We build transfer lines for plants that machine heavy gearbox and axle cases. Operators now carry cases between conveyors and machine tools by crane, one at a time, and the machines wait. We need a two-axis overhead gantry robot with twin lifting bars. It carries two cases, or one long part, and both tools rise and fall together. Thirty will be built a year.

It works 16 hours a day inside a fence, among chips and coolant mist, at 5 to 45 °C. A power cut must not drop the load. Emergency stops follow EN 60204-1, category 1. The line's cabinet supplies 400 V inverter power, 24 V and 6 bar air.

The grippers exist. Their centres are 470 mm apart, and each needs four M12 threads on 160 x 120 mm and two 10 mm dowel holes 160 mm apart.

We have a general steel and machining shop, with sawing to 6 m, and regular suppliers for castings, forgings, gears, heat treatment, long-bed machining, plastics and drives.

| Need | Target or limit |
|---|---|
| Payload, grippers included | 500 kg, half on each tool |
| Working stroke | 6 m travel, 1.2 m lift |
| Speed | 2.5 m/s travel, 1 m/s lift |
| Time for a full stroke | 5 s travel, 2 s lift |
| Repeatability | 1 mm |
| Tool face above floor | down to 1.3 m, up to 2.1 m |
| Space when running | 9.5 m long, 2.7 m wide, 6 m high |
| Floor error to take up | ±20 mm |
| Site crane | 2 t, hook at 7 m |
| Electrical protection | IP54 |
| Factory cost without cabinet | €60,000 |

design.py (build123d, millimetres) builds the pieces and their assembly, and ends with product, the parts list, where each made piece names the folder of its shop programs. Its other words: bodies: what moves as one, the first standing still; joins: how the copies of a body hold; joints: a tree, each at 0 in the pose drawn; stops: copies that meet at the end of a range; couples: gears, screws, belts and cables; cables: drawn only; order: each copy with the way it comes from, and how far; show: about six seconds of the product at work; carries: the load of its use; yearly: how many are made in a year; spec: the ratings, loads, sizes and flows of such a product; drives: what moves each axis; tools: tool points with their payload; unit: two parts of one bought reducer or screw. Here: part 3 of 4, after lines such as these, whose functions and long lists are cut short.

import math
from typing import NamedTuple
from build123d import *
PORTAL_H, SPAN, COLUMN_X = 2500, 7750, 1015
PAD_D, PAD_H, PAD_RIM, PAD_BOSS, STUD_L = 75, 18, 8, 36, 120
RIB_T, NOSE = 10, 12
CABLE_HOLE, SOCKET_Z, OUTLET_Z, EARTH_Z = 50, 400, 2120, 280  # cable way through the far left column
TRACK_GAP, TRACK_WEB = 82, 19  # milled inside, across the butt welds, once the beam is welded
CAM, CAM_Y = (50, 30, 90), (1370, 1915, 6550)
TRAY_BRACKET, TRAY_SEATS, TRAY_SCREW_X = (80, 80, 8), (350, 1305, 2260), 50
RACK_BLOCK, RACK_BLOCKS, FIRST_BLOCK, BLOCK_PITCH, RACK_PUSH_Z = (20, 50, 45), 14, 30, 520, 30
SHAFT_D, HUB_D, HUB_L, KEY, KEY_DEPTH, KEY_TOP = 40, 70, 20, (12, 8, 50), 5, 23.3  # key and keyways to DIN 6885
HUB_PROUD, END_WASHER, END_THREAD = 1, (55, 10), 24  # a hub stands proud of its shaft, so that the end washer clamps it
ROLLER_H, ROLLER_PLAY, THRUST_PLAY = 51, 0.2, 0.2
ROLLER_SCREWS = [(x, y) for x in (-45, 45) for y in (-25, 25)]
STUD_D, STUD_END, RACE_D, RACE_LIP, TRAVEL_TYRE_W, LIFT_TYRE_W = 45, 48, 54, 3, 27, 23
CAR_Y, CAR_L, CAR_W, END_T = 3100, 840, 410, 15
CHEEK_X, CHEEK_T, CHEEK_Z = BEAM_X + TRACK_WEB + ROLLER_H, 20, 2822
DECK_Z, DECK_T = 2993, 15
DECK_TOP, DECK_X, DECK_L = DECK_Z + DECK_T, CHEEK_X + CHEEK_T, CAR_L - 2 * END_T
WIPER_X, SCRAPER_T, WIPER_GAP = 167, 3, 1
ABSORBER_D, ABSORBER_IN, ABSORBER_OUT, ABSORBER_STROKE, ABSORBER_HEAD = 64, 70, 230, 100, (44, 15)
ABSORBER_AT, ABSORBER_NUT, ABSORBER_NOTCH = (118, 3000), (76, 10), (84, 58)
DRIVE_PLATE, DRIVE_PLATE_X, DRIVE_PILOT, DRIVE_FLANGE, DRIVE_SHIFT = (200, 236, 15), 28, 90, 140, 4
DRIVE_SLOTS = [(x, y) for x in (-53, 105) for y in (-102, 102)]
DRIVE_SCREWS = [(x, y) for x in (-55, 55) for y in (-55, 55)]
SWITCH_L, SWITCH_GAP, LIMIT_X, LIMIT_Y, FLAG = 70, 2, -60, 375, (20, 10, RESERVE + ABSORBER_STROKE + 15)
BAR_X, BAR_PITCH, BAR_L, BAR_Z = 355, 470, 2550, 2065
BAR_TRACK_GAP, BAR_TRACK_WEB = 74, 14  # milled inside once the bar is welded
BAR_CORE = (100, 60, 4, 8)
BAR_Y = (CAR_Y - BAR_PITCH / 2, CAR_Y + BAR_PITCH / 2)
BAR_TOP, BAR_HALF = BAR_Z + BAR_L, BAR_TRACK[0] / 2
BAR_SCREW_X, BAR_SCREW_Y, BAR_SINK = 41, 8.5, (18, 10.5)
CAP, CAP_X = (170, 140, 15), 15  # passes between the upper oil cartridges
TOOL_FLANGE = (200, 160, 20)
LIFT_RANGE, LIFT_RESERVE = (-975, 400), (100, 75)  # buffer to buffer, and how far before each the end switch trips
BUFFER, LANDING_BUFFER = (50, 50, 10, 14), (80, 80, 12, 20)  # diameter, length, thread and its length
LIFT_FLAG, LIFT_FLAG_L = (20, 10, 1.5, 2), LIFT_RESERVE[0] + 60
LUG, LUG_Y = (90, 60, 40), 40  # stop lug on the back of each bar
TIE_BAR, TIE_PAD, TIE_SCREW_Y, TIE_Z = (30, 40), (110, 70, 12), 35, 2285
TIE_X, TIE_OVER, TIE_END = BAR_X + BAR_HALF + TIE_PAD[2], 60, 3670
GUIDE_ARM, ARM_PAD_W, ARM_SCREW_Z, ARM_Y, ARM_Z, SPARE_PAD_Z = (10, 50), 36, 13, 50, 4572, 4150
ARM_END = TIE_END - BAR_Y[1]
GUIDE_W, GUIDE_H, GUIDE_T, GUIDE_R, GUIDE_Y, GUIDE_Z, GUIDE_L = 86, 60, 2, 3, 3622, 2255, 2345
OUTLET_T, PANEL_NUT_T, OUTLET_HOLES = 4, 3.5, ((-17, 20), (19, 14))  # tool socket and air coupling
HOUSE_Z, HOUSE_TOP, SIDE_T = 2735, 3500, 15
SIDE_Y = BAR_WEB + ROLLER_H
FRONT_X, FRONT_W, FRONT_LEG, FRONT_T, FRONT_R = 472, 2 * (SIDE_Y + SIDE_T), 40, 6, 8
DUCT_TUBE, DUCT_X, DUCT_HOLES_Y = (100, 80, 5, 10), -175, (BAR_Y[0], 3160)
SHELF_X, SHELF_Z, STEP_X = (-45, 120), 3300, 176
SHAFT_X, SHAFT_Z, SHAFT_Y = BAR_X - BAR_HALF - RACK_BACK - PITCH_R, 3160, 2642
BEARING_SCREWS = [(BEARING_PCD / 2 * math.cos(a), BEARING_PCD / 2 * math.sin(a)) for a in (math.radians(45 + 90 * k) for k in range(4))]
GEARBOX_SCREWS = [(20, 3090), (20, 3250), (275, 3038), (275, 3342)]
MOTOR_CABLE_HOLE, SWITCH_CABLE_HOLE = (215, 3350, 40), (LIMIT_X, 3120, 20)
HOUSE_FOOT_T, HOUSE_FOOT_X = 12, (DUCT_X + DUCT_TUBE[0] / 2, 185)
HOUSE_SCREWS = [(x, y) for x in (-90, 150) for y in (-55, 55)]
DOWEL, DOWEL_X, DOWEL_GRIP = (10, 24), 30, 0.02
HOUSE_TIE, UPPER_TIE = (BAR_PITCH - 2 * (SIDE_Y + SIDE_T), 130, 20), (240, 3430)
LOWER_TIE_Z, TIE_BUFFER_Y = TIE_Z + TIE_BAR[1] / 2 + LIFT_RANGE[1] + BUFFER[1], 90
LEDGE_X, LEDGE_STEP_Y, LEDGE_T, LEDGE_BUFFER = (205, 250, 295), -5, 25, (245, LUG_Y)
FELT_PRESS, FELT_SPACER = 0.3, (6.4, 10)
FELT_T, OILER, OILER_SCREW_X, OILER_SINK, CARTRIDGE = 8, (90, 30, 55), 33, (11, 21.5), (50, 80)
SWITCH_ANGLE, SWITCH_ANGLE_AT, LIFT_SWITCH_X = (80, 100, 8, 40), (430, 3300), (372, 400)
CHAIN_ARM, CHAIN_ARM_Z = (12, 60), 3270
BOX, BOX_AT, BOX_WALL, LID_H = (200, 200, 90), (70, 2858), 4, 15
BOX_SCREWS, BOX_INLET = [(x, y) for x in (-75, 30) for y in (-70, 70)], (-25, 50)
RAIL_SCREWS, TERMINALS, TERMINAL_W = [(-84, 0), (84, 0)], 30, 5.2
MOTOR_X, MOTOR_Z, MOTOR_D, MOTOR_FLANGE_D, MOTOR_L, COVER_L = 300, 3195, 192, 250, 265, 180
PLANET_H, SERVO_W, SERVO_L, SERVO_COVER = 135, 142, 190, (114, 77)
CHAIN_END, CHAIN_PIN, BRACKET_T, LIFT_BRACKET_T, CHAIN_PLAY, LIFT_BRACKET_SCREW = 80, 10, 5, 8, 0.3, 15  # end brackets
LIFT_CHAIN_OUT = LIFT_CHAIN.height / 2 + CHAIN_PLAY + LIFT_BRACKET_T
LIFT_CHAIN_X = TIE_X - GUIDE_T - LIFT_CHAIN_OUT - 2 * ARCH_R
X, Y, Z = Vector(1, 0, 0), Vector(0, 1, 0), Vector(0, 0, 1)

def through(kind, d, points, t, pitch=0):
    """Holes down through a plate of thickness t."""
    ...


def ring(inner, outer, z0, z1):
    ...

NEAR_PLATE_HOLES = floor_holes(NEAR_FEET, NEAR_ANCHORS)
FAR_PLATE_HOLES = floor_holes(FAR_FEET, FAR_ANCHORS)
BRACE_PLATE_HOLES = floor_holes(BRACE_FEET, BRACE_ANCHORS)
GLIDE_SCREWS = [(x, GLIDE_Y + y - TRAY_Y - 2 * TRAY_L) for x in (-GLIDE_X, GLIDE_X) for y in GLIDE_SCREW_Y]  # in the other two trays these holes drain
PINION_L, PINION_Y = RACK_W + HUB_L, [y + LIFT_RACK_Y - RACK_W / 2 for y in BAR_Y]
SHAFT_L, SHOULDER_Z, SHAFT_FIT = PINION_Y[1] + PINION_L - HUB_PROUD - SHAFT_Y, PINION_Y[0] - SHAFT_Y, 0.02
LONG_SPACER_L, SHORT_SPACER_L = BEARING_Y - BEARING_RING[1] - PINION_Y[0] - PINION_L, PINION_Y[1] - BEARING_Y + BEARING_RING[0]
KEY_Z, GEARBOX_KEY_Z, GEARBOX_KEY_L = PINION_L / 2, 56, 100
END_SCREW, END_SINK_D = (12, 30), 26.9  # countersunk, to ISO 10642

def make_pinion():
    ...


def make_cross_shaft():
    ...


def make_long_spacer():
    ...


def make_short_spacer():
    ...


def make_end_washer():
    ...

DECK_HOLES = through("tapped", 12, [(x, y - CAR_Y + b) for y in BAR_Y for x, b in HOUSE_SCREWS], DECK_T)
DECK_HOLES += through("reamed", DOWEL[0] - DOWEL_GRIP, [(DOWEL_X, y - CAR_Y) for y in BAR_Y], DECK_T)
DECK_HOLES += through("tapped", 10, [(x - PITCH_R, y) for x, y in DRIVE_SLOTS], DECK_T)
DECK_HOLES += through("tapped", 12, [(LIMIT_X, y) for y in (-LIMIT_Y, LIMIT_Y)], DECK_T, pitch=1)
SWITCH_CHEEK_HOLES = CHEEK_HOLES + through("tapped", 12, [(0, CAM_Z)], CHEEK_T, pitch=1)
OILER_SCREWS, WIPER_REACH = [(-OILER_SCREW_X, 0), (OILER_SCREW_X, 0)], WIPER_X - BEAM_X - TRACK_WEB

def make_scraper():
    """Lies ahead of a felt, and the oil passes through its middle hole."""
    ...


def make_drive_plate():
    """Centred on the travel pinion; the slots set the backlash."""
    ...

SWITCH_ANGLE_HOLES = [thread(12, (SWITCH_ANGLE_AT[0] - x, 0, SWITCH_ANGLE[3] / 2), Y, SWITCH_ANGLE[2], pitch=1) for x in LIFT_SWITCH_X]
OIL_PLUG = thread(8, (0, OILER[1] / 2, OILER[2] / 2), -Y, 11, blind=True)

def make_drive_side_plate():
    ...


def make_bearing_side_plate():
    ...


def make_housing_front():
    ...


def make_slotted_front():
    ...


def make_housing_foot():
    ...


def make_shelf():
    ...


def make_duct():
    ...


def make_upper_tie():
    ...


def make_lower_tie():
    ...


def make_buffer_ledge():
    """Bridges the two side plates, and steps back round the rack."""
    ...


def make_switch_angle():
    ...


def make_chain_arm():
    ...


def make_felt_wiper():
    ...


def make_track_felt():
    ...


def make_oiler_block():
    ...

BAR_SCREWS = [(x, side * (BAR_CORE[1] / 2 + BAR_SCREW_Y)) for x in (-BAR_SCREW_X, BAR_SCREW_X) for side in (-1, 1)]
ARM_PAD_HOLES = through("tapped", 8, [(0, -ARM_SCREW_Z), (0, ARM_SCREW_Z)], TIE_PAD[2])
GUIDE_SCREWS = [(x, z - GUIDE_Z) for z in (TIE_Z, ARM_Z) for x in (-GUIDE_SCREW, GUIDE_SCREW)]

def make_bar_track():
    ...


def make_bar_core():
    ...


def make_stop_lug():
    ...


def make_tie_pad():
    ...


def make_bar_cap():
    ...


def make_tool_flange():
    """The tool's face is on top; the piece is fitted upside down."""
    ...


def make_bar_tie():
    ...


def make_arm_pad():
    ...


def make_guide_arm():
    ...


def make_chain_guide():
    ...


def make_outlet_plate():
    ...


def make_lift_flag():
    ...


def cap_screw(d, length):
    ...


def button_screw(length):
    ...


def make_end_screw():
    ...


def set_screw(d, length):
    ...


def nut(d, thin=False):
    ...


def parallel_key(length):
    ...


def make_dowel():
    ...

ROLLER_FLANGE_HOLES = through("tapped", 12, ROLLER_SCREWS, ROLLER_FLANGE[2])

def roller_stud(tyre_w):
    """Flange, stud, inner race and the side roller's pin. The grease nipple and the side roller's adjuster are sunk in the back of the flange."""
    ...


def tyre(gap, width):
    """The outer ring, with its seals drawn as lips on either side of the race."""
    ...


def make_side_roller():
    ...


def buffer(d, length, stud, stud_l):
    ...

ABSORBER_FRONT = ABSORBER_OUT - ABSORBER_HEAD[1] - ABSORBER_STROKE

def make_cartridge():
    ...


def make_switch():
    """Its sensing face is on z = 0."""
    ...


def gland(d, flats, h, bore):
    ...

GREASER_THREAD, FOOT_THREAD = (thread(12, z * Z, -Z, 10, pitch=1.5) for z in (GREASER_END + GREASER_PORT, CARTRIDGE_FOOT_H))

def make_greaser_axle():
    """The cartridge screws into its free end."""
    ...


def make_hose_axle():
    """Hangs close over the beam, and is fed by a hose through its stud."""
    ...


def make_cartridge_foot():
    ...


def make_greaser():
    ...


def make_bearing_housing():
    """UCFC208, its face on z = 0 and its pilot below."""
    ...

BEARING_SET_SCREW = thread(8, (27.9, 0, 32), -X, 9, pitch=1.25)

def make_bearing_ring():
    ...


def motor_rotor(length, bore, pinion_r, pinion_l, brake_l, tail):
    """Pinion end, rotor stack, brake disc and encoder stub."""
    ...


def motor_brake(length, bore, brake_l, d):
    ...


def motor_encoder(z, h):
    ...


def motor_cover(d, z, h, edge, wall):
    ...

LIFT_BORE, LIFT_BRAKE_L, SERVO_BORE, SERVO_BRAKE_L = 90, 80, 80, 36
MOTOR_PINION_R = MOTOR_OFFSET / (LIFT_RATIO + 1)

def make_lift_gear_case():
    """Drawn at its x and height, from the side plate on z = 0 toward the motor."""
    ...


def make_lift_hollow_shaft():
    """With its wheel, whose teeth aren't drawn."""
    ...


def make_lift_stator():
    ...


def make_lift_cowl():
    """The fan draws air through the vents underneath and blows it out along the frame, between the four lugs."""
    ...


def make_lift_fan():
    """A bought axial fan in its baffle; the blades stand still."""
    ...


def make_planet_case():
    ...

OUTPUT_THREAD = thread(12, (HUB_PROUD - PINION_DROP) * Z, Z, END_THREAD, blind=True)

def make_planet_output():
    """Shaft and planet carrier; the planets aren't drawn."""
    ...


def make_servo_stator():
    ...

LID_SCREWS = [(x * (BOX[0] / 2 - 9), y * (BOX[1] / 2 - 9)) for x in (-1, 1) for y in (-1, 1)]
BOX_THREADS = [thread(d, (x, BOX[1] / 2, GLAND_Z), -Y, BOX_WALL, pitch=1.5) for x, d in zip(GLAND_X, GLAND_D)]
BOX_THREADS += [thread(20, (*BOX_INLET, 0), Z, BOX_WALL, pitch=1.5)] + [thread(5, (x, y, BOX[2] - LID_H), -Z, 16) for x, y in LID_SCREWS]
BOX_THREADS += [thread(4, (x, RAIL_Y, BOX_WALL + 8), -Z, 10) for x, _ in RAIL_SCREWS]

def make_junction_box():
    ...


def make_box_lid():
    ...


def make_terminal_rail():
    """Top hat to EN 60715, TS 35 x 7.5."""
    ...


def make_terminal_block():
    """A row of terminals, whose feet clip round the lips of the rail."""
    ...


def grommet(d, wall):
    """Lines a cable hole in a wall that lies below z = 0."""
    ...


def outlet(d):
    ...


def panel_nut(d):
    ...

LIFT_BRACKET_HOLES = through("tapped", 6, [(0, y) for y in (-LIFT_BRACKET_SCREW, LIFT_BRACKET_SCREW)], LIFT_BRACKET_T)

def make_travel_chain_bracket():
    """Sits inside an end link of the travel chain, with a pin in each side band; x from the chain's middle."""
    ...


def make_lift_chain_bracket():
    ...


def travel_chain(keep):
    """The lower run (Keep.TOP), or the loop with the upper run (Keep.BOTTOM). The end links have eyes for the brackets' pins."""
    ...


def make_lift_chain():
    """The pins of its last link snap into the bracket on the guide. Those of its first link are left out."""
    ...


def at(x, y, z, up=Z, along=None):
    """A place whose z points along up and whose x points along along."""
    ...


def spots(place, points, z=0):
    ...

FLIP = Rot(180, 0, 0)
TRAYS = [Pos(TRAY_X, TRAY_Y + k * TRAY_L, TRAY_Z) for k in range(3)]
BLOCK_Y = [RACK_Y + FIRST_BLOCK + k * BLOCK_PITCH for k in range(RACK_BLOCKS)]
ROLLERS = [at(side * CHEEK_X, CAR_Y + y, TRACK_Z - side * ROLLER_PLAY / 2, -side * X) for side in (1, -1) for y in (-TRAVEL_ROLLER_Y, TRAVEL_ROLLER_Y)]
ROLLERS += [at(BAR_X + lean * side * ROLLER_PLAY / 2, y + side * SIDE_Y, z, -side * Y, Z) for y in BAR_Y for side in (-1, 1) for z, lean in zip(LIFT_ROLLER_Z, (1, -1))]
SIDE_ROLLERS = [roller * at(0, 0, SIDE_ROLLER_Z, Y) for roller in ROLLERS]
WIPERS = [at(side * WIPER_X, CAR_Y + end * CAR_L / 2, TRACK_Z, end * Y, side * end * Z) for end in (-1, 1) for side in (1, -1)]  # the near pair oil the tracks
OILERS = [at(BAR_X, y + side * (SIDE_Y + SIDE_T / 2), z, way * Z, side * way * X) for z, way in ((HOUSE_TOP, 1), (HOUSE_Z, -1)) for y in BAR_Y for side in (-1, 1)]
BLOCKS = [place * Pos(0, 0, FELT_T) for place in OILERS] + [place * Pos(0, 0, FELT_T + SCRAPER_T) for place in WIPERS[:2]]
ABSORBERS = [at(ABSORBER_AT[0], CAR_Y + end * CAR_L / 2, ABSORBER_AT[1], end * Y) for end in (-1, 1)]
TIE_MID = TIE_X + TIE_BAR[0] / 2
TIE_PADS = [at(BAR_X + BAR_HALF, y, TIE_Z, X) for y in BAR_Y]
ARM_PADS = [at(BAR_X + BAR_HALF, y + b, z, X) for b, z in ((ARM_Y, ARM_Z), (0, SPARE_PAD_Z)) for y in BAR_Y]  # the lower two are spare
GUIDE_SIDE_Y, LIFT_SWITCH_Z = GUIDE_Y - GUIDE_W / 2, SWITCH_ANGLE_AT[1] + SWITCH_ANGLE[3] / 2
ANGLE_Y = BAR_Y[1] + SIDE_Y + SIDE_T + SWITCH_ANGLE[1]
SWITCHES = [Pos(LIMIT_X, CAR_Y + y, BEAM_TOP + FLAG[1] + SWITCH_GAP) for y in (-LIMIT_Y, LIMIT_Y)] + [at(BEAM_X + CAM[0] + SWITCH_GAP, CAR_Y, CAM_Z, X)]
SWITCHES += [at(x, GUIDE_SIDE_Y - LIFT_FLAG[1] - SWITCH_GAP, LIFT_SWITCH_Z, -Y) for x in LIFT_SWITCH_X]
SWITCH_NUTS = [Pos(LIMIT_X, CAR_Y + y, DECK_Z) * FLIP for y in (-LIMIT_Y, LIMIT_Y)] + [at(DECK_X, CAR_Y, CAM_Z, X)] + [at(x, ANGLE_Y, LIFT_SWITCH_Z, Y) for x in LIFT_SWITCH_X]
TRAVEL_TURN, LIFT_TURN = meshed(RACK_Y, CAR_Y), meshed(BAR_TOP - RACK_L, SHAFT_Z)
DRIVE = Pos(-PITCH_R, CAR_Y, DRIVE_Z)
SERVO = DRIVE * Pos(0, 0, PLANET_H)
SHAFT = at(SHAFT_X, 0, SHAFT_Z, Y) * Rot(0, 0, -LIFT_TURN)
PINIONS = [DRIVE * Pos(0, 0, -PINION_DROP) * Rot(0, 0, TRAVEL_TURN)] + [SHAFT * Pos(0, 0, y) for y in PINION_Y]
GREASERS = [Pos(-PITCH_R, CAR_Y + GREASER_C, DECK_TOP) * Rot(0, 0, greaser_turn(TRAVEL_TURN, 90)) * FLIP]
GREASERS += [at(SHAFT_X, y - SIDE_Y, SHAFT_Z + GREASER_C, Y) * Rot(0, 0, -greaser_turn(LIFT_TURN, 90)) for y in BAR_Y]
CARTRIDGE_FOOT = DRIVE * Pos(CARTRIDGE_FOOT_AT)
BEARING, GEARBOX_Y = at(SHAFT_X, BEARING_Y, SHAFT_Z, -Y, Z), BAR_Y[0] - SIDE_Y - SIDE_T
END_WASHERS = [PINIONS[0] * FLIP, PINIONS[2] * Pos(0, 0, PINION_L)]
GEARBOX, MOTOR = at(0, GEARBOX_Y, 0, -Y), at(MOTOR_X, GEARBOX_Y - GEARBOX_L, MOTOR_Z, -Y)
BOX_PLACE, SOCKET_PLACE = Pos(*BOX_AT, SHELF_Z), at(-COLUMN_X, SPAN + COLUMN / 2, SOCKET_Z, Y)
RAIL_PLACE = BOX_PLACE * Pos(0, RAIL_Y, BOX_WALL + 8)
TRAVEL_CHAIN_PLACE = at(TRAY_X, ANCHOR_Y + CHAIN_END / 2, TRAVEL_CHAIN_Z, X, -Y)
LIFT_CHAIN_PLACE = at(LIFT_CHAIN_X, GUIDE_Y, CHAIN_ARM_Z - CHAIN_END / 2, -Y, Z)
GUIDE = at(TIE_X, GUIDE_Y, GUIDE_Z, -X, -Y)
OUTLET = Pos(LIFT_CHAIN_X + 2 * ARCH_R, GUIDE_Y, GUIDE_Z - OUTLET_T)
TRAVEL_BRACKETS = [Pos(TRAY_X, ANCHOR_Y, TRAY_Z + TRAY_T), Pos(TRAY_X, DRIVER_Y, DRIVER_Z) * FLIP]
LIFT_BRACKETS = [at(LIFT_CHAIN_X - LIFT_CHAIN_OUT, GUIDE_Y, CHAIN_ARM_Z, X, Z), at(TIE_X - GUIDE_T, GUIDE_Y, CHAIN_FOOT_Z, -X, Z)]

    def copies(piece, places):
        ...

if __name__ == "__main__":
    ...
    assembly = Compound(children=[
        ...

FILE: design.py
        *copies(buffer(*BUFFER), [at(TIE_MID, CAR_Y + y, LOWER_TIE_Z, -Z) for y in (-TIE_BUFFER_Y, TIE_BUFFER_Y)]),  # Buffer
        *copies(buffer(*LANDING_BUFFER), [Pos(LEDGE_BUFFER[0], y + LEDGE_BUFFER[1], HOUSE_TOP) for y in BAR_Y]),  # Landing buffer
        *copies(make_track_felt(), WIPERS),  # Track felt
        *copies(make_scraper(), [place * Pos(0, 0, FELT_T) for place in WIPERS]),  # Scraper
        *copies(cap_screw(6, 20), [spot for place in WIPERS[2:] for spot in spots(place, OILER_SCREWS, FELT_T + SCRAPER_T)]),  # Scraper screw
        *copies(roller_stud(TRAVEL_TYRE_W), ROLLERS[:4]),  # Travel roller stud
        *copies(tyre(TRACK_GAP, TRAVEL_TYRE_W), ROLLERS[:4]),  # Travel tyre
        *copies(make_side_roller(), SIDE_ROLLERS[:4]),  # Travel side roller
        *copies(roller_stud(LIFT_TYRE_W), ROLLERS[4:]),  # Lift roller stud
        *copies(tyre(BAR_TRACK_GAP, LIFT_TYRE_W), ROLLERS[4:]),  # Lift tyre
        *copies(make_side_roller(), SIDE_ROLLERS[4:]),  # Lift side roller
        *copies(cap_screw(12, 35), [spot * FLIP for roller in ROLLERS[:4] for spot in spots(roller, ROLLER_SCREWS, -CHEEK_T)]),  # Travel roller screw
        *copies(cap_screw(12, 30), [spot * FLIP for roller in ROLLERS[4:] for spot in spots(roller, ROLLER_SCREWS, -SIDE_T)]),  # Lift roller screw
        *copies(make_drive_side_plate(), [at(0, y - SIDE_Y, 0, -Y) for y in BAR_Y]),  # Drive side plate
        *copies(make_bearing_side_plate(), [at(0, y + SIDE_Y + SIDE_T, 0, -Y) for y in BAR_Y]),  # Bearing side plate
        at(FRONT_X, BAR_Y[0], HOUSE_Z, -X, -Y) * make_housing_front(),  # Housing front-1
        at(FRONT_X, BAR_Y[1], HOUSE_Z, -X, -Y) * make_slotted_front(),  # Slotted front-1
        *copies(make_housing_foot(), [Pos(0, y, DECK_TOP) for y in BAR_Y]),  # Housing foot
        *copies(make_shelf(), [Pos(0, y, SHELF_Z - RIB_T) for y in BAR_Y]),  # Shelf
        at(DUCT_X, CAR_Y + CAR_L / 2, DECK_TOP + DUCT_TUBE[1] / 2, -Y) * make_duct(),  # Duct-1
        at(UPPER_TIE[0], CAR_Y, UPPER_TIE[1], X) * make_upper_tie(),  # Upper tie-1
        at(TIE_MID - HOUSE_TIE[2] / 2, CAR_Y, LOWER_TIE_Z, X) * make_lower_tie(),  # Lower tie-1
        *copies(make_buffer_ledge(), [Pos(0, y, HOUSE_TOP - LEDGE_T) for y in BAR_Y]),  # Buffer ledge
        at(SWITCH_ANGLE_AT[0], ANGLE_Y, SWITCH_ANGLE_AT[1], Z, -X) * make_switch_angle(),  # Switch angle-1
        at(LIFT_CHAIN_X - LIFT_CHAIN_OUT - CHAIN_ARM[0] / 2, GUIDE_Y + GUIDE_W / 2, CHAIN_ARM_Z, -Y) * make_chain_arm(),  # Chain arm-1
        *copies(make_dowel(), [Pos(DOWEL_X, y, DECK_Z + 1) for y in BAR_Y]),  # Housing dowel
        *copies(ring(13, 24, 0, 2.5), [spot for y in BAR_Y for spot in spots(Pos(0, y), HOUSE_SCREWS, DECK_TOP + HOUSE_FOOT_T)]),  # Housing washer
        *copies(cap_screw(12, 30), [spot for y in BAR_Y for spot in spots(Pos(0, y), HOUSE_SCREWS, DECK_TOP + HOUSE_FOOT_T + 2.5)]),  # Housing screw
        *copies(grommet(CABLE_HOLE, DUCT_TUBE[2]), [Pos(DUCT_X, y, DECK_TOP + DUCT_TUBE[1]) for y in DUCT_HOLES_Y]),  # Duct grommet
        GEARBOX * Pos(*MOTOR_CABLE_HOLE[:2]) * grommet(MOTOR_CABLE_HOLE[2], SIDE_T),  # Motor cable sleeve-1
        *copies(grommet(SWITCH_CABLE_HOLE[2], SIDE_T), [at(SWITCH_CABLE_HOLE[0], y + side * (SIDE_Y + SIDE_T), SWITCH_CABLE_HOLE[1], side * Y) for side in (-1, 1) for y in BAR_Y]),  # Switch cable sleeve
        *copies(make_felt_wiper(), OILERS),  # Felt wiper
        *copies(ring(*FELT_SPACER, 0, FELT_T), [spot for place in OILERS + WIPERS for spot in spots(place, OILER_SCREWS)]),  # Felt spacer
        *copies(make_oiler_block(), BLOCKS),  # Oiler block
        *copies(cap_screw(6, 50), [spot for place in BLOCKS[:8] for spot in spots(place, OILER_SCREWS, OILER[2] - OILER_SINK[1])]),  # Oiler screw
        *copies(cap_screw(6, 55), [spot for place in BLOCKS[8:] for spot in spots(place, OILER_SCREWS, OILER[2] - OILER_SINK[1])]),  # Track oiler screw
        *copies(set_screw(8, 8), [place * at(*OIL_PLUG.at, Y) for place in BLOCKS]),  # Oiler plug
        *copies(make_cartridge(), [place * Pos(0, 0, OILER[2]) for place in BLOCKS]),  # Oil cartridge
        DRIVE * Pos(0, 0, -DRIVE_PLATE[2]) * make_drive_plate(),  # Drive plate-1
        *copies(ring(10.5, 20, 0, 2), spots(DRIVE, DRIVE_SLOTS)),  # Drive plate washer
        *copies(cap_screw(10, 30), spots(DRIVE, DRIVE_SLOTS, 2)),  # Drive plate screw
        *copies(cap_screw(10, 25), spots(DRIVE, DRIVE_SCREWS, 12)),  # Travel gearbox screw
        DRIVE * make_planet_case(),  # Travel gear case-1
        DRIVE * Rot(0, 0, TRAVEL_TURN) * make_planet_output(),  # Travel output shaft-1
        SERVO * make_servo_stator(),  # Travel stator-1
        SERVO * motor_rotor(SERVO_L, SERVO_BORE, 8.5, PLANET_H - 85, SERVO_BRAKE_L, 18),  # Travel rotor-1
        SERVO * motor_brake(SERVO_L, SERVO_BORE, SERVO_BRAKE_L, 100),  # Travel brake-1
        SERVO * motor_encoder(SERVO_L + SERVO_BRAKE_L + 1, 30),  # Travel encoder-1
        SERVO * motor_cover(SERVO_COVER[0], SERVO_L, SERVO_COVER[1], 12, 6),  # Travel motor cover-1
        *copies(make_pinion(), PINIONS),  # Pinion
        *copies(parallel_key(KEY[2]), [pinion * Pos(0, 0, KEY_Z) for pinion in PINIONS]),  # Key
        SHAFT * Pos(0, 0, SHAFT_Y + GEARBOX_KEY_Z) * parallel_key(GEARBOX_KEY_L),  # Gearbox key-1
        *copies(make_end_washer(), END_WASHERS),  # End washer
        *copies(make_end_screw(), [place * Pos(0, 0, END_WASHER[1]) for place in END_WASHERS]),  # End screw
        GREASERS[0] * make_hose_axle(),  # Hose axle-1
        *copies(make_greaser_axle(), GREASERS[1:]),  # Greaser axle
        *copies(make_greaser(), GREASERS),  # Greasing pinion
        CARTRIDGE_FOOT * make_cartridge_foot(),  # Cartridge foot-1
        *copies(make_cartridge(), [CARTRIDGE_FOOT * Pos(FOOT_THREAD.at), *[place * Pos(GREASER_THREAD.at) for place in GREASERS[1:]]]),  # Grease cartridge
        SHAFT * Pos(0, 0, SHAFT_Y) * make_cross_shaft(),  # Cross shaft-1
        PINIONS[1] * Pos(0, 0, PINION_L) * make_long_spacer(),  # Long spacer-1

        PINIONS[2] * Pos(0, 0, -SHORT_SPACER_L) * make_short_spacer(),  # Short spacer-1
        BEARING * make_bearing_housing(),  # Bearing housing-1
        BEARING * make_bearing_ring(),  # Bearing ring-1
        BEARING * at((SHAFT_D - SHAFT_FIT) / 2 + 8, 0, BEARING_SET_SCREW.at.Z, X) * set_screw(8, 8),  # Bearing set screw-1
        *copies(cap_screw(12, 25), spots(BEARING, BEARING_SCREWS, 12)),  # Bearing screw
        GEARBOX * make_lift_gear_case(),  # Lift gear case-1
        SHAFT * Pos(0, 0, GEARBOX_Y) * FLIP * make_lift_hollow_shaft(),  # Lift hollow shaft-1
        MOTOR * make_lift_stator(),  # Lift stator-1
        MOTOR * motor_rotor(MOTOR_L, LIFT_BORE, MOTOR_PINION_R, 60, LIFT_BRAKE_L, 18),  # Lift rotor-1
        MOTOR * motor_brake(MOTOR_L, LIFT_BORE, LIFT_BRAKE_L, 160),  # Lift brake-1
        MOTOR * motor_encoder(MOTOR_L + LIFT_BRAKE_L + 1, 30),  # Lift encoder-1
        MOTOR * make_lift_fan(),  # Lift fan-1
        MOTOR * make_lift_cowl(),  # Lift motor cover-1
        *copies(cap_screw(12, 30), spots(GEARBOX, GEARBOX_SCREWS, 18)),  # Lift gearbox screw
        *copies(make_switch(), SWITCHES),  # Proximity switch
        *copies(nut(12, thin=True), SWITCH_NUTS),  # Switch nut
        BOX_PLACE * make_junction_box(),  # Junction box-1
        BOX_PLACE * Pos(0, 0, BOX[2] - LID_H) * make_box_lid(),  # Box lid-1
        RAIL_PLACE * make_terminal_rail(),  # Terminal rail-1
        RAIL_PLACE * make_terminal_block(),  # Terminal block-1
        *copies(cap_screw(4, 8), spots(RAIL_PLACE, RAIL_SCREWS, 1)),  # Rail screw
        *copies(ring(6.7, 11, 0, 1), spots(BOX_PLACE, BOX_SCREWS, BOX_WALL)),  # Sealing washer
        *copies(cap_screw(6, 12), spots(BOX_PLACE, BOX_SCREWS, BOX_WALL + 1)),  # Box screw
        *copies(cap_screw(5, 20), spots(BOX_PLACE, LID_SCREWS, BOX[2] - 6)),  # Lid screw
        *copies(gland(12, 15, 22, 6), [BOX_PLACE * at(*hole.at, Y) for hole in BOX_THREADS[:6] if hole.d == 12]),  # Small gland
        *copies(gland(20, 24, 27, 13), [BOX_PLACE * at(*hole.at, -hole.along) for hole in BOX_THREADS if hole.d == 20]),  # Large gland
        *copies(make_bar_core(), [Pos(BAR_X, y, BAR_Z) for y in BAR_Y]),  # Bar core
        *copies(make_bar_track(), [at(BAR_X, y + side * BAR_CORE[1] / 2, BAR_Z, Z, side * X) for y in BAR_Y for side in (-1, 1)]),  # Bar track
        *copies(make_stop_lug(), [Pos(BAR_X - BAR_HALF - LUG[0] / 2, y + LUG_Y, HOUSE_TOP + LANDING_BUFFER[1] - LIFT_RANGE[0]) for y in BAR_Y]),  # Stop lug
        *copies(make_tie_pad(), TIE_PADS),  # Tie pad
        *copies(make_bar_cap(), [Pos(BAR_X, y, BAR_TOP) for y in BAR_Y]),  # Bar cap
        *copies(cap_screw(10, 30), [spot for y in BAR_Y for spot in spots(Pos(BAR_X, y), BAR_SCREWS, BAR_TOP + CAP[2])]),  # Cap screw
        *copies(make_tool_flange(), [at(BAR_X, y, BAR_Z, -Z) for y in BAR_Y]),  # Tool flange
        *copies(cap_screw(10, 25), [spot for y in BAR_Y for spot in spots(at(BAR_X, y, BAR_Z, -Z), BAR_SCREWS, TOOL_FLANGE[2] - BAR_SINK[1])]),  # Flange screw
        at(TIE_MID, TIE_END, TIE_Z, -Y) * make_bar_tie(),  # Bar tie-1
        *copies(make_arm_pad(), ARM_PADS),  # Arm pad
        *copies(make_guide_arm(), [at(TIE_X + GUIDE_ARM[0] / 2, y + ARM_END, ARM_Z, -Y) for y in BAR_Y]),  # Guide arm
        *copies(cap_screw(8, 20), [pad * Pos(hole.at + GUIDE_ARM[0] * Z) for pad in ARM_PADS[:2] for hole in ARM_PAD_HOLES]),  # Arm screw
        GUIDE * make_chain_guide(),  # Chain guide-1
        *copies(make_lift_flag(), [at(x, GUIDE_SIDE_Y - LIFT_FLAG[1] / 2, LIFT_SWITCH_Z - end + way * reserve, -way * Z) for x, end, reserve, way in zip(LIFT_SWITCH_X, LIFT_RANGE, LIFT_RESERVE, (-1, 1))]),  # Lift flag
        OUTLET * make_outlet_plate(),  # Outlet plate-1
        OUTLET * at(0, OUTLET_HOLES[0][0], 0, -Z) * outlet(OUTLET_HOLES[0][1]),  # Tool socket-1
        OUTLET * at(0, OUTLET_HOLES[1][0], 0, -Z) * outlet(OUTLET_HOLES[1][1]),  # Air coupling-1
        OUTLET * Pos(0, OUTLET_HOLES[0][0], OUTLET_T) * panel_nut(OUTLET_HOLES[0][1]),  # Socket nut-1
        OUTLET * Pos(0, OUTLET_HOLES[1][0], OUTLET_T) * panel_nut(OUTLET_HOLES[1][1]),  # Coupling nut-1
        *copies(cap_screw(10, 40), [pad * Pos(y, 0, TIE_PAD[2] + TIE_BAR[0]) for pad in TIE_PADS for y in (-TIE_SCREW_Y, TIE_SCREW_Y)]),  # Tie screw
        TRAVEL_CHAIN_PLACE * travel_chain(Keep.BOTTOM),  # Travel chain-1
        TRAVEL_CHAIN_PLACE * travel_chain(Keep.TOP),  # Lower run-1
        LIFT_CHAIN_PLACE * make_lift_chain(),  # Lift chain-1
        *copies(make_travel_chain_bracket(), TRAVEL_BRACKETS),  # Travel chain bracket
        *copies(make_lift_chain_bracket(), LIFT_BRACKETS),  # Lift chain bracket
        *copies(button_screw(16), [place * Pos(x, 0, BRACKET_T) for place in TRAVEL_BRACKETS for x in (-TRAY_SCREW_X, TRAY_SCREW_X)]),  # Chain screw
        *copies(button_screw(20), [LIFT_BRACKETS[0] * Pos(0, hole.at.Y, -CHAIN_ARM[0]) * FLIP for hole in LIFT_BRACKET_HOLES]),  # Chain arm screw
        *copies(button_screw(10), [LIFT_BRACKETS[1] * Pos(0, hole.at.Y, -GUIDE_T) * FLIP for hole in LIFT_BRACKET_HOLES] + spots(GUIDE, GUIDE_SCREWS, GUIDE_T)),  # Guide screw
    ])


def some(piece, *numbers):
    return [f"{piece}-{n}" for n in numbers]


def run(piece, last, first=1):
    return some(piece, *range(first, last + 1))


def lot(piece, k, size):
    """The k-th set, from 1, of that many copies."""
    return run(piece, k * size, (k - 1) * size + 1)


def put(copies, *moves):
    """Copies and the straight moves that take them from their place to the outside."""
    step = {"put": [copies] if isinstance(copies, str) else copies}
    if len(moves) == 1:
        step.update({"from": list(moves[0].normalized()), "travel": round(moves[0].length)})
    elif moves:
        step["path"] = [list(move) for move in moves]
    return step


def group(name, *steps):
    return {"group": name, "steps": list(steps)}


def welds(copies, *to):
    return [[copy, other, "weld"] for copy in ([copies] if isinstance(copies, str) else copies) for other in to]


def axis_of(place):
    return Plane(place).z_dir


def tapped(holes):
    return [{"male": False, "d": h.d, "pitch": h.pitch, "from": list(h.at), "to": list(h.at + h.along * h.depth)} for h in holes if h.kind == "tapped"]


def stem(d, pitch, z0, z1):
    return [{"male": True, "d": d, "pitch": pitch, "from": [0, 0, z0], "to": [0, 0, z1]}]


GREY, YELLOW, BLUE_GREY, ZINC, BRIGHT = "#c3c5c6 paint", "#e3a61c paint", "#445566 paint", "zinc steel", "steel"
BRIGHT_STEEL, BLACK_STEEL = {"finish": BRIGHT, "material": "steel"}, {"finish": "#171b20 paint", "material": "steel"}
PLATE, SECTION, CASE_STEEL = "mild steel S235", "structural steel S355", "case-hardening steel 16MnCr5"


def made(material, finish, *names, **more):
    return {name: {"folder": name.lower().replace(" ", "_"), "material": material, "finish": finish, **more} for name in names}


def bought(name, finish, material, **pieces):
    """The pieces of one unit, each with its grams."""
    return {piece.replace("_", " "): {"bought": name, "finish": finish, "material": material, "grams": grams} for piece, grams in pieces.items()}


# Cap screws and bolts are class 8.8, on bare seats, tightened to 35 kN (M12) and 65 kN (M16); the shortest threads in S235 bear 58 and 100 kN.
# Set screws, and all screws on the carriage and the bars, get threadlocker.
STANDARD = {
    "Levelling stud": f"ISO4026 M20x{STUD_L}", "Levelling nut": "ISO4032 M20", "Brace bolt": "ISO4762 M12x25", "Earth screw": "ISO4762 M8x10", "Head bolt": "ISO4017 M16x30",
    "Saddle bolt": "ISO4017 M16x30", "Stop bolt": "ISO4762 M16x60", "Rack screw": "ISO4762 M12x40", "Rack setting screw": "ISO4017 M8x30",
    "Rack setting nut": "ISO4035 M8", "Tray screw": "ISO7380 M6x10", "Glide screw": "TAPPING 4.8x19", "Socket screw": "ISO4762 M5x12", "Scraper screw": "ISO4762 M6x20",
    "Travel roller screw": "ISO4762 M12x35", "Lift roller screw": "ISO4762 M12x30", "Housing screw": "ISO4762 M12x30", "Housing washer": "ISO7089 M12",
    "Housing dowel": "ISO2338 {}x{}".format(*DOWEL), "Oiler screw": "ISO4762 M6x50", "Track oiler screw": "ISO4762 M6x55", "Oiler plug": "ISO4026 M8x8", "Drive plate washer": "ISO7089 M10",
    "Drive plate screw": "ISO4762 M10x30", "Travel gearbox screw": "ISO4762 M10x25", "End screw": "ISO10642 M{}x{}".format(*END_SCREW), "Bearing set screw": "ISO4026 M8x8",
    "Bearing screw": "ISO4762 M12x25", "Lift gearbox screw": "ISO4762 M12x30", "Switch nut": "ISO4035 M12x1", "Rail screw": "ISO4762 M4x8", "Box screw": "ISO4762 M6x12",
    "Lid screw": "ISO4762 M5x20", "Small gland": "GLAND M12", "Cap screw": "ISO4762 M10x30", "Flange screw": "ISO4762 M10x25",
    "Tie screw": "ISO4762 M10x40", "Arm screw": "ISO4762 M8x20", "Chain screw": "ISO7380 M6x16", "Chain arm screw": "ISO7380 M6x20", "Guide screw": "ISO7380 M6x10"}
ROLLER_UNIT = "sealed, regreasable combined roller bearing {:g} x {}, hardened, with adjustable side roller 26 x 18, {} kN radial and 18 kN axial, on a flange plate 120 x 80"
PIECES = {
    **made(PLATE, GREY, "Near base plate", "Far base plate", "Brace base plate", "Stiffener cap", "Tall gusset", "Foot gusset", "Foot frame", "Head plate", "Knee gusset",
           "Brace pad", "Brace head", "Brace gusset", "Crossbeam rib", "Console rib", "Crossbeam end", "Cable eye", "Saddle", "Beam rib",
           "Beam end", "Beam foot", "Switch cam", "Limit flag", "Stop pad", "Stop block", "Rack seat", "Short rack seat", "Rack block", "Tray bracket", "Drive side plate",
           "Bearing side plate", "Housing front", "Slotted front", "Housing foot", "Shelf", "Upper tie", "Lower tie", "Buffer ledge", "Switch angle", "Chain arm", "Stop lug", "Tie pad",
           "Arm pad", "Guide arm", "Chain guide", "Lift flag", "Outlet plate"),
    **made(SECTION, GREY, "Lower flange", "Upper flange", "Crossbeam web", "Column", "Cable column", "Stiffener", "Brace", "Beam tube", "Beam post", "Track", "Duct", "Bar core", "Bar track", "Bar tie"),
    **made(SECTION, YELLOW, "Switch cheek", "Cheek"),
    **made(PLATE, YELLOW, "Deck", "Chassis end", "Chain driver", "Driver gusset", "Drive plate", "Bar cap", "Tool flange"),
    **made(PLATE, ZINC, "Levelling pad", "Long spacer", "Short spacer"),
    **made("galvanised steel DX51D", "#cfcfda zinc steel", "Tray"),
    **made("steel C45", BRIGHT, "Rack", "Short rack", "End washer"),
    **made(CASE_STEEL, BRIGHT, "Pinion"),
    **made("alloy steel 42CrMo4", BRIGHT, "Cross shaft"),
    **made("HDPE", "#d5d7d8 plastic", "Glide bar"),
    **made("phosphor bronze", "phosphor bronze", "Scraper"),
    **made("felt", "grey felt", "Felt wiper", "Track felt"),
    **made("aluminium 6061-T6", "aluminium", "Oiler block"),
    **{name: {"bought": standard} for name, standard in STANDARD.items()},
    **bought(ROLLER_UNIT.format(TRACK_GAP - ROLLER_PLAY, TRAVEL_TYRE_W, 48), BRIGHT, "steel", Travel_roller_stud=1450, Travel_tyre=650, Travel_side_roller=65),
    **bought(ROLLER_UNIT.format(BAR_TRACK_GAP - ROLLER_PLAY, LIFT_TYRE_W, 45), BRIGHT, "steel", Lift_roller_stud=1430, Lift_tyre=380, Lift_side_roller=65),
    **bought("parallel key DIN 6885 A 12 x 8 x 50", BRIGHT, "steel", Key=36),
    **bought("parallel key DIN 6885 A 12 x 8 x 100", BRIGHT, "steel", Gearbox_key=73),
    **bought("piloted flange bearing UCFC208", BLUE_GREY, "cast iron", Bearing_housing=1600, Bearing_ring=400),
    **bought("hydraulic safety shock absorber M64 x 2, stroke 100, 6.7 kJ, with two lock nuts", "blackened steel", "steel", Absorber_body=3400, Absorber_rod=490, Absorber_nut=95),
    **bought("polyurethane buffer 50 x 50, M10", "#d8d4c4 plastic", "rubber", Buffer=110),
    **bought("polyurethane buffer 80 x 80, M12, stroke 55, 0.7 kJ", "#d8d4c4 plastic", "rubber", Landing_buffer=400),
    **bought("self-feeding oil cartridge 125 ml, M12 x 1.5", "#d5d7d8 plastic", "PP", Oil_cartridge=190),
    **bought("self-feeding grease cartridge 125 ml, M12 x 1.5", "#d5d7d8 plastic", "PP", Grease_cartridge=190),
    **bought("cartridge adapter M12 x 1.5 on an M10 stud, with hose nipple 6", "nickel", "brass", Cartridge_foot=55),
    **bought("greasing pinion, module 5, 12 teeth, on its drilled axle", "#b5442e plastic", "PU foam", Greaser_axle=100, Hose_axle=90, Greasing_pinion=40),
    **bought("servo gearmotor 400 V 8 kW, 16 Nm, 28 Nm peak, 4800 rpm, 24 V brake 20 Nm, thermal protector, absolute encoder, planetary gearbox 10:1", "#39434e paint", "steel", Travel_gear_case=8000,
             Travel_output_shaft=4300, Travel_stator=10500, Travel_rotor=5900, Travel_brake=1500, Travel_encoder=250, Travel_motor_cover=550),
    **bought("servo gearmotor 400 V 12 kW, 40 Nm, 80 Nm peak, 2900 rpm, 24 V fan 12 W, 24 V brake 110 Nm, thermal protector, absolute encoder, helical gearbox 15:1", BLUE_GREY, "cast iron",
             Lift_gear_case=30000, Lift_hollow_shaft=9500, Lift_stator=40000, Lift_rotor=11500, Lift_brake=9000, Lift_encoder=250, Lift_fan=600, Lift_motor_cover=2200),
    **bought("inductive proximity switch M12 x 70, flush, 4 mm range, normally closed, 24 V 0.2 W", "nickel", "brass", Proximity_switch=40),
    **bought("die-cast junction box 200 x 200 x 90, IP65", "#dcdddd paint", "aluminium", Junction_box=1500, Box_lid=550),
    **bought("top-hat rail TS 35 x 7.5", ZINC, "steel", Terminal_rail=60),
    **bought(f"block of {TERMINALS} spring terminals with clip feet, 24 A, with two four-pole bridges", "grey plastic", "PA6", Terminal_block=220),
    **bought("cable gland M20 x 1.5 for cables of 7 to 13", "grey plastic", "PA6", Large_gland=12),
    **bought("rubber grommet for a 50 hole in an 8 wall", "black rubber", "rubber", Column_grommet=12),
    **bought("rubber grommet for a 50 hole in a 5 wall", "black rubber", "rubber", Duct_grommet=10),
    **bought("rubber cable sleeve for a 40 hole in a 15 wall", "black rubber", "rubber", Motor_cable_sleeve=12),
    **bought("rubber cable sleeve for a 20 hole in a 15 wall", "black rubber", "rubber", Switch_cable_sleeve=5),
    **bought("ring terminal M8 for a 10 mm2 earth lead", "nickel", "copper", Earth_lug=8),
    **bought("bonded sealing washer M6", ZINC, "steel", Sealing_washer=0.5),
    **bought("spacer sleeve 6.4 x 10 x 8", ZINC, "steel", Felt_spacer=3),
    **bought("lock nut M20 x 1.5 for panel fittings", "nickel", "brass", Socket_nut=6),
    **bought("lock nut M14 x 1.5 for panel fittings", "nickel", "brass", Coupling_nut=3),
    **bought("keyed modular bulkhead socket, 400 V 40 A, with signal and air inserts", "dark grey paint", "aluminium", Base_socket=380),
    **bought("keyed M23 panel socket, 12 poles, 24 V 8 A", "nickel", "brass", Tool_socket=55),
    **bought("compressed air coupling, 8 mm, M14 x 1.5", "nickel", "brass", Air_coupling=35),
    **bought("gliding energy chain 190 x 50, radius 110, with end brackets", "#171b20 plastic", "PA6-GF30", Travel_chain=4600, Lower_run=7400, Travel_chain_bracket=550),
    **bought("energy chain 70 x 35, radius 100, with end brackets", "#171b20 plastic", "PA6-GF30", Lift_chain=3900, Lift_chain_bracket=320)}
for name, more in {
        "Buffer": {"threads": stem(BUFFER[2], 1.5, 0, -BUFFER[3])}, "Landing buffer": {"threads": stem(LANDING_BUFFER[2], 1.75, 0, -LANDING_BUFFER[3])},
        "Absorber body": {"threads": stem(ABSORBER_D, 2, -ABSORBER_IN, ABSORBER_FRONT)}, "Absorber rod": BRIGHT_STEEL,
        "Absorber nut": {"threads": tapped(through("tapped", ABSORBER_D, [(0, 0)], ABSORBER_NUT[1], 2))},
        "Travel roller stud": {"threads": tapped(ROLLER_FLANGE_HOLES)}, "Lift roller stud": {"threads": tapped(ROLLER_FLANGE_HOLES)},
        "Oil cartridge": {"threads": stem(12, 1.5, 0, -9)}, "Grease cartridge": {"threads": stem(12, 1.5, 0, -9)}, "Large gland": {"threads": stem(20, 1.5, 0, -8)},
        "Greaser axle": {"threads": stem(10, 1.5, 0, -12) + tapped([GREASER_THREAD]), "finish": ZINC, "material": "steel"},
        "Hose axle": {"threads": stem(10, 1.5, 0, -12), "finish": ZINC, "material": "steel"}, "Cartridge foot": {"threads": stem(10, 1.5, 0, -12) + tapped([FOOT_THREAD])},
        "Proximity switch": {"threads": stem(12, 1, 0, SWITCH_L - 2)}, "Tool socket": {"threads": stem(OUTLET_HOLES[0][1], 1.5, 0, -8)},
        "Air coupling": {"threads": stem(OUTLET_HOLES[1][1], 1.5, 0, -8)}, "Socket nut": {"threads": tapped(through("tapped", OUTLET_HOLES[0][1], [(0, 0)], PANEL_NUT_T, 1.5))},
        "Coupling nut": {"threads": tapped(through("tapped", OUTLET_HOLES[1][1], [(0, 0)], PANEL_NUT_T, 1.5))}, "Junction box": {"threads": tapped(BOX_THREADS)},
        "Bearing ring": {"threads": tapped([BEARING_SET_SCREW]), **BRIGHT_STEEL}, "Lift fan": {"finish": "black plastic", "material": "PA6-GF30"},
        "Lift chain bracket": {"threads": tapped(LIFT_BRACKET_HOLES), **BLACK_STEEL}, "Travel chain bracket": BLACK_STEEL,
        "Near base plate": {"threads": tapped(NEAR_PLATE_HOLES)}, "Far base plate": {"threads": tapped(FAR_PLATE_HOLES)},
        "Brace base plate": {"threads": tapped(BRACE_PLATE_HOLES)},
        "Deck": {"threads": tapped(DECK_HOLES)}, "Switch cheek": {"threads": tapped(SWITCH_CHEEK_HOLES)}, "Switch angle": {"threads": tapped(SWITCH_ANGLE_HOLES)},
        "Travel rotor": BRIGHT_STEEL, "Lift rotor": BRIGHT_STEEL, "Travel output shaft": {"threads": tapped([OUTPUT_THREAD]), **BRIGHT_STEEL}, "Lift hollow shaft": BRIGHT_STEEL}.items():
    PIECES[name].update(more)

# Weldments, all MAG welded: butt welds join the lengths of the beam and its tracks; the rest are fillets
COLUMN_NAMES, BASE_NAMES = run("Column", 3) + ["Cable column-1"], run("Near base plate", 2) + run("Far base plate", 2)
JOINS, ORDER = [], []


def feet(k):
    return [put(lot("Levelling stud", k, 4), 130 * Z), put(lot("Levelling nut", k, 4), 70 * Z)]


def floor_pads(k):
    """They lie loose on the floor, and the levelling screws are lowered into them."""
    return put(lot("Levelling pad", k, 4), 100 * Z)


for k, (column, base) in enumerate(zip(COLUMN_NAMES, BASE_NAMES), 1):
    out, head, knees = X * (1 if k % 2 else -1), f"Head plate-{k}", lot("Knee gusset", k, 2)
    JOINS += welds([base, head], column) + welds(knees, column, head)
    steps = [put(base), put(column, 50 * Z), put(head, 50 * Z), put(knees[0], -500 * out), put(knees[1], -500 * out)]
    if k <= 2:
        stiffener, front, rear, tall = f"Stiffener-{k}", lot("Foot gusset", k, 2), lot("Foot gusset", k + 2, 2), lot("Tall gusset", k, 2)
        JOINS += welds(stiffener, base, column) + welds([f"Stiffener cap-{k}", f"Foot frame-{k}"], stiffener) + welds(f"Brace pad-{k}", column)
        JOINS += welds(front, base, stiffener) + welds(rear + tall, base, column)
        steps += [put(stiffener, -300 * Y), put(f"Stiffener cap-{k}", 100 * (Z - Y)), put(f"Foot frame-{k}", -100 * Y), put(f"Brace pad-{k}", 80 * out),
                  put([front[0], rear[0], tall[0]], 100 * X), put([front[1], rear[1], tall[1]], -100 * X)]
    if k == 4:
        JOINS += welds("Brace pad-3", column)
        steps += [put("Brace pad-3", -100 * Y), put(["Base socket-1", "Column grommet-1", "Earth lug-1"], 100 * Y), put(run("Socket screw", 4) + ["Earth screw-1"], 60 * Y)]
    ORDER += [floor_pads(k), group(f"column {k}", *steps, *feet(k)), put(f"@column {k}", 100 * Z)]

JOINS += welds(["Brace base plate-1", "Brace head-1"], "Brace-1") + welds(run("Brace gusset", 2), "Brace-1", "Brace base plate-1")
ORDER += [floor_pads(5), group("brace", put("Brace base plate-1"), put("Brace-1", 100 * Z), put("Brace head-1", 100 * Y), put("Brace gusset-1", -100 * Y), put("Brace gusset-2", 300 * X), *feet(5)),
          put("@brace", 20 * Z, -300 * Y), put(run("Brace bolt", 4), -60 * Y)]

for k, inward in ((1, Y), (2, -Y)):
    lower, upper, web = f"Lower flange-{k}", f"Upper flange-{k}", f"Crossbeam web-{k}"
    ribs, consoles, ends, saddles = lot("Crossbeam rib", k, 10), lot("Console rib", k, 2), lot("Crossbeam end", k, 2), lot("Saddle", k, 2)
    JOINS += welds(web, lower, upper) + welds(ribs + consoles + ends, web, lower, upper) + welds(saddles[0], upper) + welds(saddles[1], *consoles)
    bolts, eyes = lot("Head bolt", k, 8), run("Cable eye", 2) if k == 2 else []
    JOINS += [[eye, flange, "weld"] for eye, flange in zip(eyes, (lower, upper))]
    ORDER += [group(f"crossbeam {k}", put(lower), put(web, 50 * Z), put(upper, 50 * Z), put(ribs[:6], -150 * inward), put(ribs[6:] + consoles, 150 * inward),
                    put(ends[0], 50 * Z.cross(inward)), put(ends[1], -50 * Z.cross(inward)), put(saddles, 50 * Z), *[put(eye, 50 * Y) for eye in eyes]),
              put(f"@crossbeam {k}", 100 * Z), put([bolts[i] for i in (0, 2, 5, 7)], 35 * Z, -100 * Y), put([bolts[i] for i in (1, 3, 4, 6)], 35 * Z, 100 * Y)]
ORDER += [put(run("Column grommet", 3, 2), 40 * Z)]


def tube_at(y):
    return f"Beam tube-{1 + (y > SPAN / 2)}"


TUBES = run("Beam tube", 2)
JOINS += welds([TUBES[1], *some("Track", 1, 2, 5, 6)], TUBES[0]) + welds(run("Track", 5, 2), TUBES[1]) + welds(some("Track", 1, 3), "Track-2") + welds(some("Track", 4, 6), "Track-5")
for k, beam_tube in enumerate(TUBES, 1):
    JOINS += welds(lot("Beam rib", k, 2) + lot("Beam foot", k, 2) + lot("Beam post", k, 2) + [f"Beam end-{k}", f"Stop pad-{k}", f"Limit flag-{k}"], beam_tube)
    JOINS += welds(lot("Beam post", k, 2), f"Beam foot-{2 * k - 1}")
JOINS += welds("Stop pad-1", "Track-1") + welds("Stop pad-2", "Track-3")
JOINS += welds(run("Rack seat", 2), TUBES[0]) + welds(["Rack seat-2", "Rack seat-3", "Short rack seat-1"], TUBES[1])
for piece, stations in (("Rack block", BLOCK_Y), ("Switch cam", CAM_Y), ("Tray bracket", [tray.position.Y + y for tray in TRAYS for y in TRAY_SEATS])):
    JOINS += [[f"{piece}-{k}", tube_at(y), "weld"] for k, y in enumerate(stations, 1)]
ORDER += [group("near half", put(TUBES[0]), put("Beam rib-1", -200 * Y), put("Beam rib-2", 60 * Y)),
          group("far half", put(TUBES[1]), put("Beam rib-3", -60 * Y), put("Beam rib-4", 200 * Y)),
          group("beam", put("@near half"), put("@far half", 50 * Y), put("Beam end-1", -50 * Y), put("Beam end-2", 50 * Y), put("Track-2", 50 * X), put(some("Track", 1, 3), 50 * X),
                put("Track-5", -50 * X), put(some("Track", 4, 6), -50 * X), put(run("Beam foot", 4), -50 * Z), put(some("Beam post", 1, 4) + run("Switch cam", 3), 100 * X),
                put(some("Beam post", 2, 3) + run("Tray bracket", 9), -100 * X), put(some("Rack seat", 1, 3) + run("Stop pad", 2) + run("Limit flag", 2), 50 * Z),
                put(["Rack seat-2", "Short rack seat-1"], 50 * Z), put(run("Rack block", RACK_BLOCKS), 50 * Z)),
          put("@beam", 100 * Z), put(some("Saddle bolt", 3, 4, 7, 8, 9, 10, 13, 14), 35 * Z, 100 * X), put(some("Saddle bolt", 1, 2, 5, 6, 11, 12, 15, 16), 35 * Z, -100 * X),
          put(some("Rack", 1, 3), 60 * Z), put(["Rack-2", "Short rack-1"], 60 * Z), put(run("Rack setting nut", RACK_BLOCKS), 100 * X), put(run("Rack setting screw", RACK_BLOCKS), 100 * X),
          put(run("Rack screw", 28), 60 * Z),
          group("far tray", put("Tray-3"), put(run("Glide bar", 2), 110 * Z), put(run("Glide screw", len(GLIDE_SCREWS)), -30 * Z)),
          put("Tray-1", 160 * Z), put("@far tray", 160 * Z), put("Tray-2", 160 * Z), put(run("Tray screw", 16), 160 * Z)]

ROLLER_COPIES = [[f"{axis} {piece}-{n}" for piece in ("roller stud", "tyre", "side roller")] for axis, count in (("Travel", 4), ("Lift", 8)) for n in range(1, count + 1)]
CHEEKS, ENDS = ["Switch cheek-1", "Cheek-1"], run("Chassis end", 2)
JOINS += welds(CHEEKS + ENDS, "Deck-1") + welds(CHEEKS, *ENDS) + welds("Chain driver-1", ENDS[1])
JOINS += welds("Driver gusset-1", ENDS[1], "Chain driver-1") + [[dowel, "Deck-1", "press"] for dowel in run("Housing dowel", 2)]
FRONTS = ["Housing front-1", "Slotted front-1"]
for k, front in enumerate(FRONTS, 1):
    sides = [f"Drive side plate-{k}", f"Bearing side plate-{k}"]
    JOINS += welds([front, f"Housing foot-{k}", f"Shelf-{k}", f"Buffer ledge-{k}", "Duct-1"], *sides)
JOINS += welds(["Upper tie-1", "Lower tie-1"], "Bearing side plate-1", "Drive side plate-2") + welds(["Switch angle-1", "Chain arm-1"], "Bearing side plate-2")
ORDER += [group("housing", put("Duct-1"), put(run("Drive side plate", 2) + run("Bearing side plate", 2), 400 * Z), put(run("Housing foot", 2), 400 * X),
                put(run("Shelf", 2), 250 * Z), put(run("Buffer ledge", 2), 50 * Z), put(["Upper tie-1", "Lower tie-1"], 300 * X), put(FRONTS, 50 * X),
                put(["Switch angle-1", "Chain arm-1"], 50 * Y),
                *[put(ROLLER_COPIES[k - 1], 10 * axis_of(ROLLERS[k - 1]), (160 if k % 2 == 0 else -160) * Z) for k in range(5, 13)],
                put(run("Lift roller screw", 8) + run("Lift roller screw", 24, 17), -40 * Y), put(run("Lift roller screw", 16, 9) + run("Lift roller screw", 32, 25), 40 * Y),
                put(run("Landing buffer", 2), 30 * Z), put(run("Buffer", 2), -30 * Z), put(run("Duct grommet", 2), 40 * Z),
                put(run("Switch cable sleeve", 2) + ["Motor cable sleeve-1"], -40 * Y), put(run("Switch cable sleeve", 4, 3), 40 * Y)),
          group("carriage", put("Deck-1"), put(CHEEKS, -50 * Z), put(ENDS[0], -50 * Y), put(ENDS[1], 50 * Y), put("Chain driver-1", 50 * Y), put("Driver gusset-1", 150 * Z),
                *[put(ROLLER_COPIES[k], 10 * axis_of(ROLLERS[k]), -150 * Z) for k in range(4)],
                put(run("Travel roller screw", 8), 50 * X), put(run("Travel roller screw", 16, 9), -50 * X), put(some("Absorber nut", 1, 3), 100 * Z),
                *[put([f"Absorber body-{k}", f"Absorber rod-{k}", f"Absorber nut-{2 * k}"], 100 * axis_of(place)) for k, place in enumerate(ABSORBERS, 1)],
                put("Travel chain bracket-2", -100 * Z), put(run("Chain screw", 4, 3), -100 * Z),
                put(run("Proximity switch", 2), 80 * Z), put(run("Switch nut", 2), -200 * Z), put("Proximity switch-3", 80 * X), put("Switch nut-3", 60 * X),
                put(run("Track felt", 2), -20 * Y), put(run("Felt spacer", 20, 17), -20 * Y), put(run("Scraper", 2), -20 * Y), put(run("Oiler block", 10, 9), -20 * Y),
                put(run("Track oiler screw", 4), -100 * Y), put(run("Oil cartridge", 10, 9), -30 * Y), put("Oiler plug-9", 30 * X), put("Oiler plug-10", -30 * X),
                put(run("Track felt", 4, 3), 20 * Y), put(run("Felt spacer", 24, 21), 20 * Y), put(run("Scraper", 4, 3), 20 * Y), put(run("Scraper screw", 4), 40 * Y),
                put(run("Housing dowel", 2), 30 * Z), put("@housing", 350 * Z), put(run("Housing washer", 8), 500 * Z), put(run("Housing screw", 8), 500 * Z)),
          put("@carriage", -(CAR_Y + CAR_L) * Y), put(run("Stop block", 2), 50 * Z), put(run("Stop bolt", 8), 110 * Z)]

TRAVEL_UNIT = [f"Travel {piece}-1" for piece in ("gear case", "output shaft", "stator", "rotor", "brake", "encoder", "motor cover")]
LIFT_UNIT = [f"Lift {piece}-1" for piece in ("gear case", "hollow shaft", "stator", "rotor", "brake", "encoder", "fan", "motor cover")]
TRAVEL_KEY_WAY, LIFT_KEY_WAY = Plane(PINIONS[0]).x_dir, Plane(SHAFT).x_dir
ORDER += [group("travel drive", put("Drive plate-1"), put(TRAVEL_UNIT, 100 * Z), put(run("Travel gearbox screw", 4), 450 * Z), put(["Hose axle-1", "Greasing pinion-1"], -80 * Z),
                put("Key-1", 60 * TRAVEL_KEY_WAY), put("Pinion-1", -80 * Z), put("End washer-1", -20 * Z), put("End screw-1", -40 * Z), put("Cartridge foot-1", 450 * Z)),
          put("@travel drive", 600 * Z), put(run("Drive plate washer", 4), 500 * Z), put(run("Drive plate screw", 4), 500 * Z), put("Grease cartridge-1", 500 * Z)]
for k in (1, 2):
    core, tracks, seat = f"Bar core-{k}", lot("Bar track", k, 2), f"Rack seat-{k + 3}"
    pads = [f"Tie pad-{k}", *some("Arm pad", k, k + 2)]
    JOINS += welds([*tracks, seat, f"Stop lug-{k}", pads[2]], core) + welds(seat, tracks[0]) + welds([f"Stop lug-{k}", *pads[:2]], tracks[1]) + welds(pads[0], tracks[0])
    ORDER += [group(f"bar {k}", put(core), put(tracks[0], -50 * Y), put(tracks[1], 50 * Y), put([seat, f"Stop lug-{k}"], -50 * X), put(pads, 50 * X), put(f"Rack-{k + 3}", -60 * Y),
                    put(run("Rack screw", 28 + 8 * k, 21 + 8 * k), -60 * Y), put(f"Bar cap-{k}", 50 * Z), put(lot("Cap screw", k, 4), 60 * Z)),
              put(f"@bar {k}", 1500 * Z), put(f"Tool flange-{k}", -50 * Z), put(lot("Flange screw", k, 4), -60 * Z)]
JOINS += welds(["Outlet plate-1", *run("Lift flag", 2)], "Chain guide-1") + [["Terminal block-1", "Terminal rail-1", "clamp"]]
ORDER += [put(["Bearing housing-1", "Bearing ring-1"], -20 * Y, 400 * X), put(run("Bearing screw", 4), -40 * Y), put("Long spacer-1", -600 * Y), put("Pinion-2", -500 * X),
          group("shaft", put("Cross shaft-1"), put(["Gearbox key-1", "Key-2"], 30 * LIFT_KEY_WAY)), put("@shaft", -700 * Y),
          put("Short spacer-1", 100 * Y, -500 * X), put("Key-3", 450 * LIFT_KEY_WAY), put("Pinion-3", 65 * Y, -500 * X), put("End washer-2", 150 * Y), put("End screw-2", 180 * Y),
          put("Bearing set screw-1", 60 * Z), *[put([f"Greaser axle-{k}", f"Greasing pinion-{k + 1}"], 45 * Y, -500 * X) for k in (1, 2)], put(run("Grease cartridge", 3, 2), 12 * Y, -500 * X),
          put(LIFT_UNIT, -200 * Y), put(run("Lift gearbox screw", 2), -150 * Y, -450 * X), put(run("Lift gearbox screw", 4, 3), -60 * Y, 400 * X),
          put(run("Felt wiper", 4), 200 * Z), put(run("Felt spacer", 8), 200 * Z), put(run("Oiler block", 4), 200 * Z), put(run("Oiler screw", 8), 200 * Z), put(run("Oil cartridge", 4), 100 * Z),
          put(run("Felt wiper", 8, 5), -200 * Z), put(run("Felt spacer", 16, 9), -200 * Z),
          put(run("Oiler block", 8, 5), -200 * Z), put(run("Oiler screw", 16, 9), -200 * Z), put(run("Oil cartridge", 8, 5), -100 * Z),
          put(some("Oiler plug", 1, 3, 5, 7), -30 * Y), put(some("Oiler plug", 2, 4, 6, 8), 30 * Y),
          put(run("Proximity switch", 5, 4), 80 * Y), put(run("Switch nut", 5, 4), 40 * Y),
          group("guide", put("Chain guide-1"), put(run("Lift flag", 2), -30 * Y), put("Outlet plate-1", -30 * Z),
                put(["Tool socket-1", "Air coupling-1"], -30 * Z), put(["Socket nut-1", "Coupling nut-1"], 10 * Z, -100 * X), put("Lift chain bracket-2", -100 * X),
                put(run("Guide screw", 2), 60 * X), put(["Bar tie-1", "Guide arm-2"], 50 * X), put(run("Guide screw", 6, 3), -100 * X)),
          put("@guide", 200 * X), put("Guide arm-1", 100 * X), put(run("Tie screw", 4) + run("Arm screw", 4), 80 * X),
          group("terminals", put("Terminal rail-1"), put("Terminal block-1", 200 * X)),
          group("box", put("Junction box-1"), put(run("Small gland", 5) + ["Large gland-1"], 30 * Y), put("Large gland-2", -30 * Z), put("@terminals", 100 * Z), put(run("Rail screw", 2), 100 * Z)),
          put("@box", 250 * Z), put(run("Sealing washer", 4), 200 * Z), put(run("Box screw", 4), 200 * Z), put("Box lid-1", 200 * Z), put(run("Lid screw", 4), 200 * Z),
          put("Travel chain bracket-1", 160 * Z), put(run("Chain screw", 2), 160 * Z), put("Lift chain bracket-1", 150 * Y), put(run("Chain arm screw", 2), -60 * X),
          {"put": ["Lower run-1", "Travel chain-1"], "in_place": "threaded"}, {"put": ["Lift chain-1"], "in_place": "threaded"}]

ON_CARRIAGE = {
    "Deck": 1, "Switch cheek": 1, "Cheek": 1, "Chassis end": 2, "Chain driver": 1, "Driver gusset": 1, "Absorber body": 2, "Absorber rod": 2, "Absorber nut": 4, "Buffer": 2,
    "Landing buffer": 2, "Track felt": 4, "Scraper": 4, "Scraper screw": 4, "Travel roller stud": 4, "Lift roller stud": 8, "Travel roller screw": 16, "Lift roller screw": 32,
    "Drive side plate": 2, "Bearing side plate": 2, "Housing front": 1, "Slotted front": 1, "Housing foot": 2, "Shelf": 2, "Duct": 1, "Upper tie": 1, "Lower tie": 1, "Buffer ledge": 2,
    "Switch angle": 1, "Chain arm": 1, "Duct grommet": 2, "Motor cable sleeve": 1, "Switch cable sleeve": 4, "Sealing washer": 4, "Housing dowel": 2, "Housing washer": 8,
    "Housing screw": 8, "Felt wiper": 8, "Felt spacer": 24, "Oiler block": 10, "Oiler screw": 16, "Track oiler screw": 4, "Oiler plug": 10, "Oil cartridge": 10, "Drive plate": 1,
    "Drive plate washer": 4, "Drive plate screw": 4, "Travel gearbox screw": 4, "Travel gear case": 1, "Travel stator": 1, "Travel brake": 1, "Travel encoder": 1, "Travel motor cover": 1,
    "Hose axle": 1, "Greaser axle": 2, "Cartridge foot": 1, "Grease cartridge": 3, "Bearing housing": 1, "Bearing screw": 4, "Lift gear case": 1, "Lift stator": 1, "Lift brake": 1,
    "Lift encoder": 1, "Lift fan": 1, "Lift motor cover": 1, "Lift gearbox screw": 4, "Proximity switch": 5, "Switch nut": 5, "Junction box": 1, "Box lid": 1, "Terminal rail": 1,
    "Terminal block": 1, "Rail screw": 2, "Box screw": 4, "Lid screw": 4, "Small gland": 5, "Large gland": 2}
ON_BARS = {"Bar core": 2, "Bar track": 4, "Stop lug": 2, "Tie pad": 2, "Arm pad": 4, "Bar cap": 2, "Cap screw": 8, "Tool flange": 2, "Flange screw": 8, "Bar tie": 1, "Guide arm": 2,
           "Chain guide": 1, "Lift flag": 2, "Outlet plate": 1, "Tool socket": 1, "Air coupling": 1, "Tie screw": 4, "Arm screw": 4, "Guide screw": 6, "Socket nut": 1, "Coupling nut": 1}
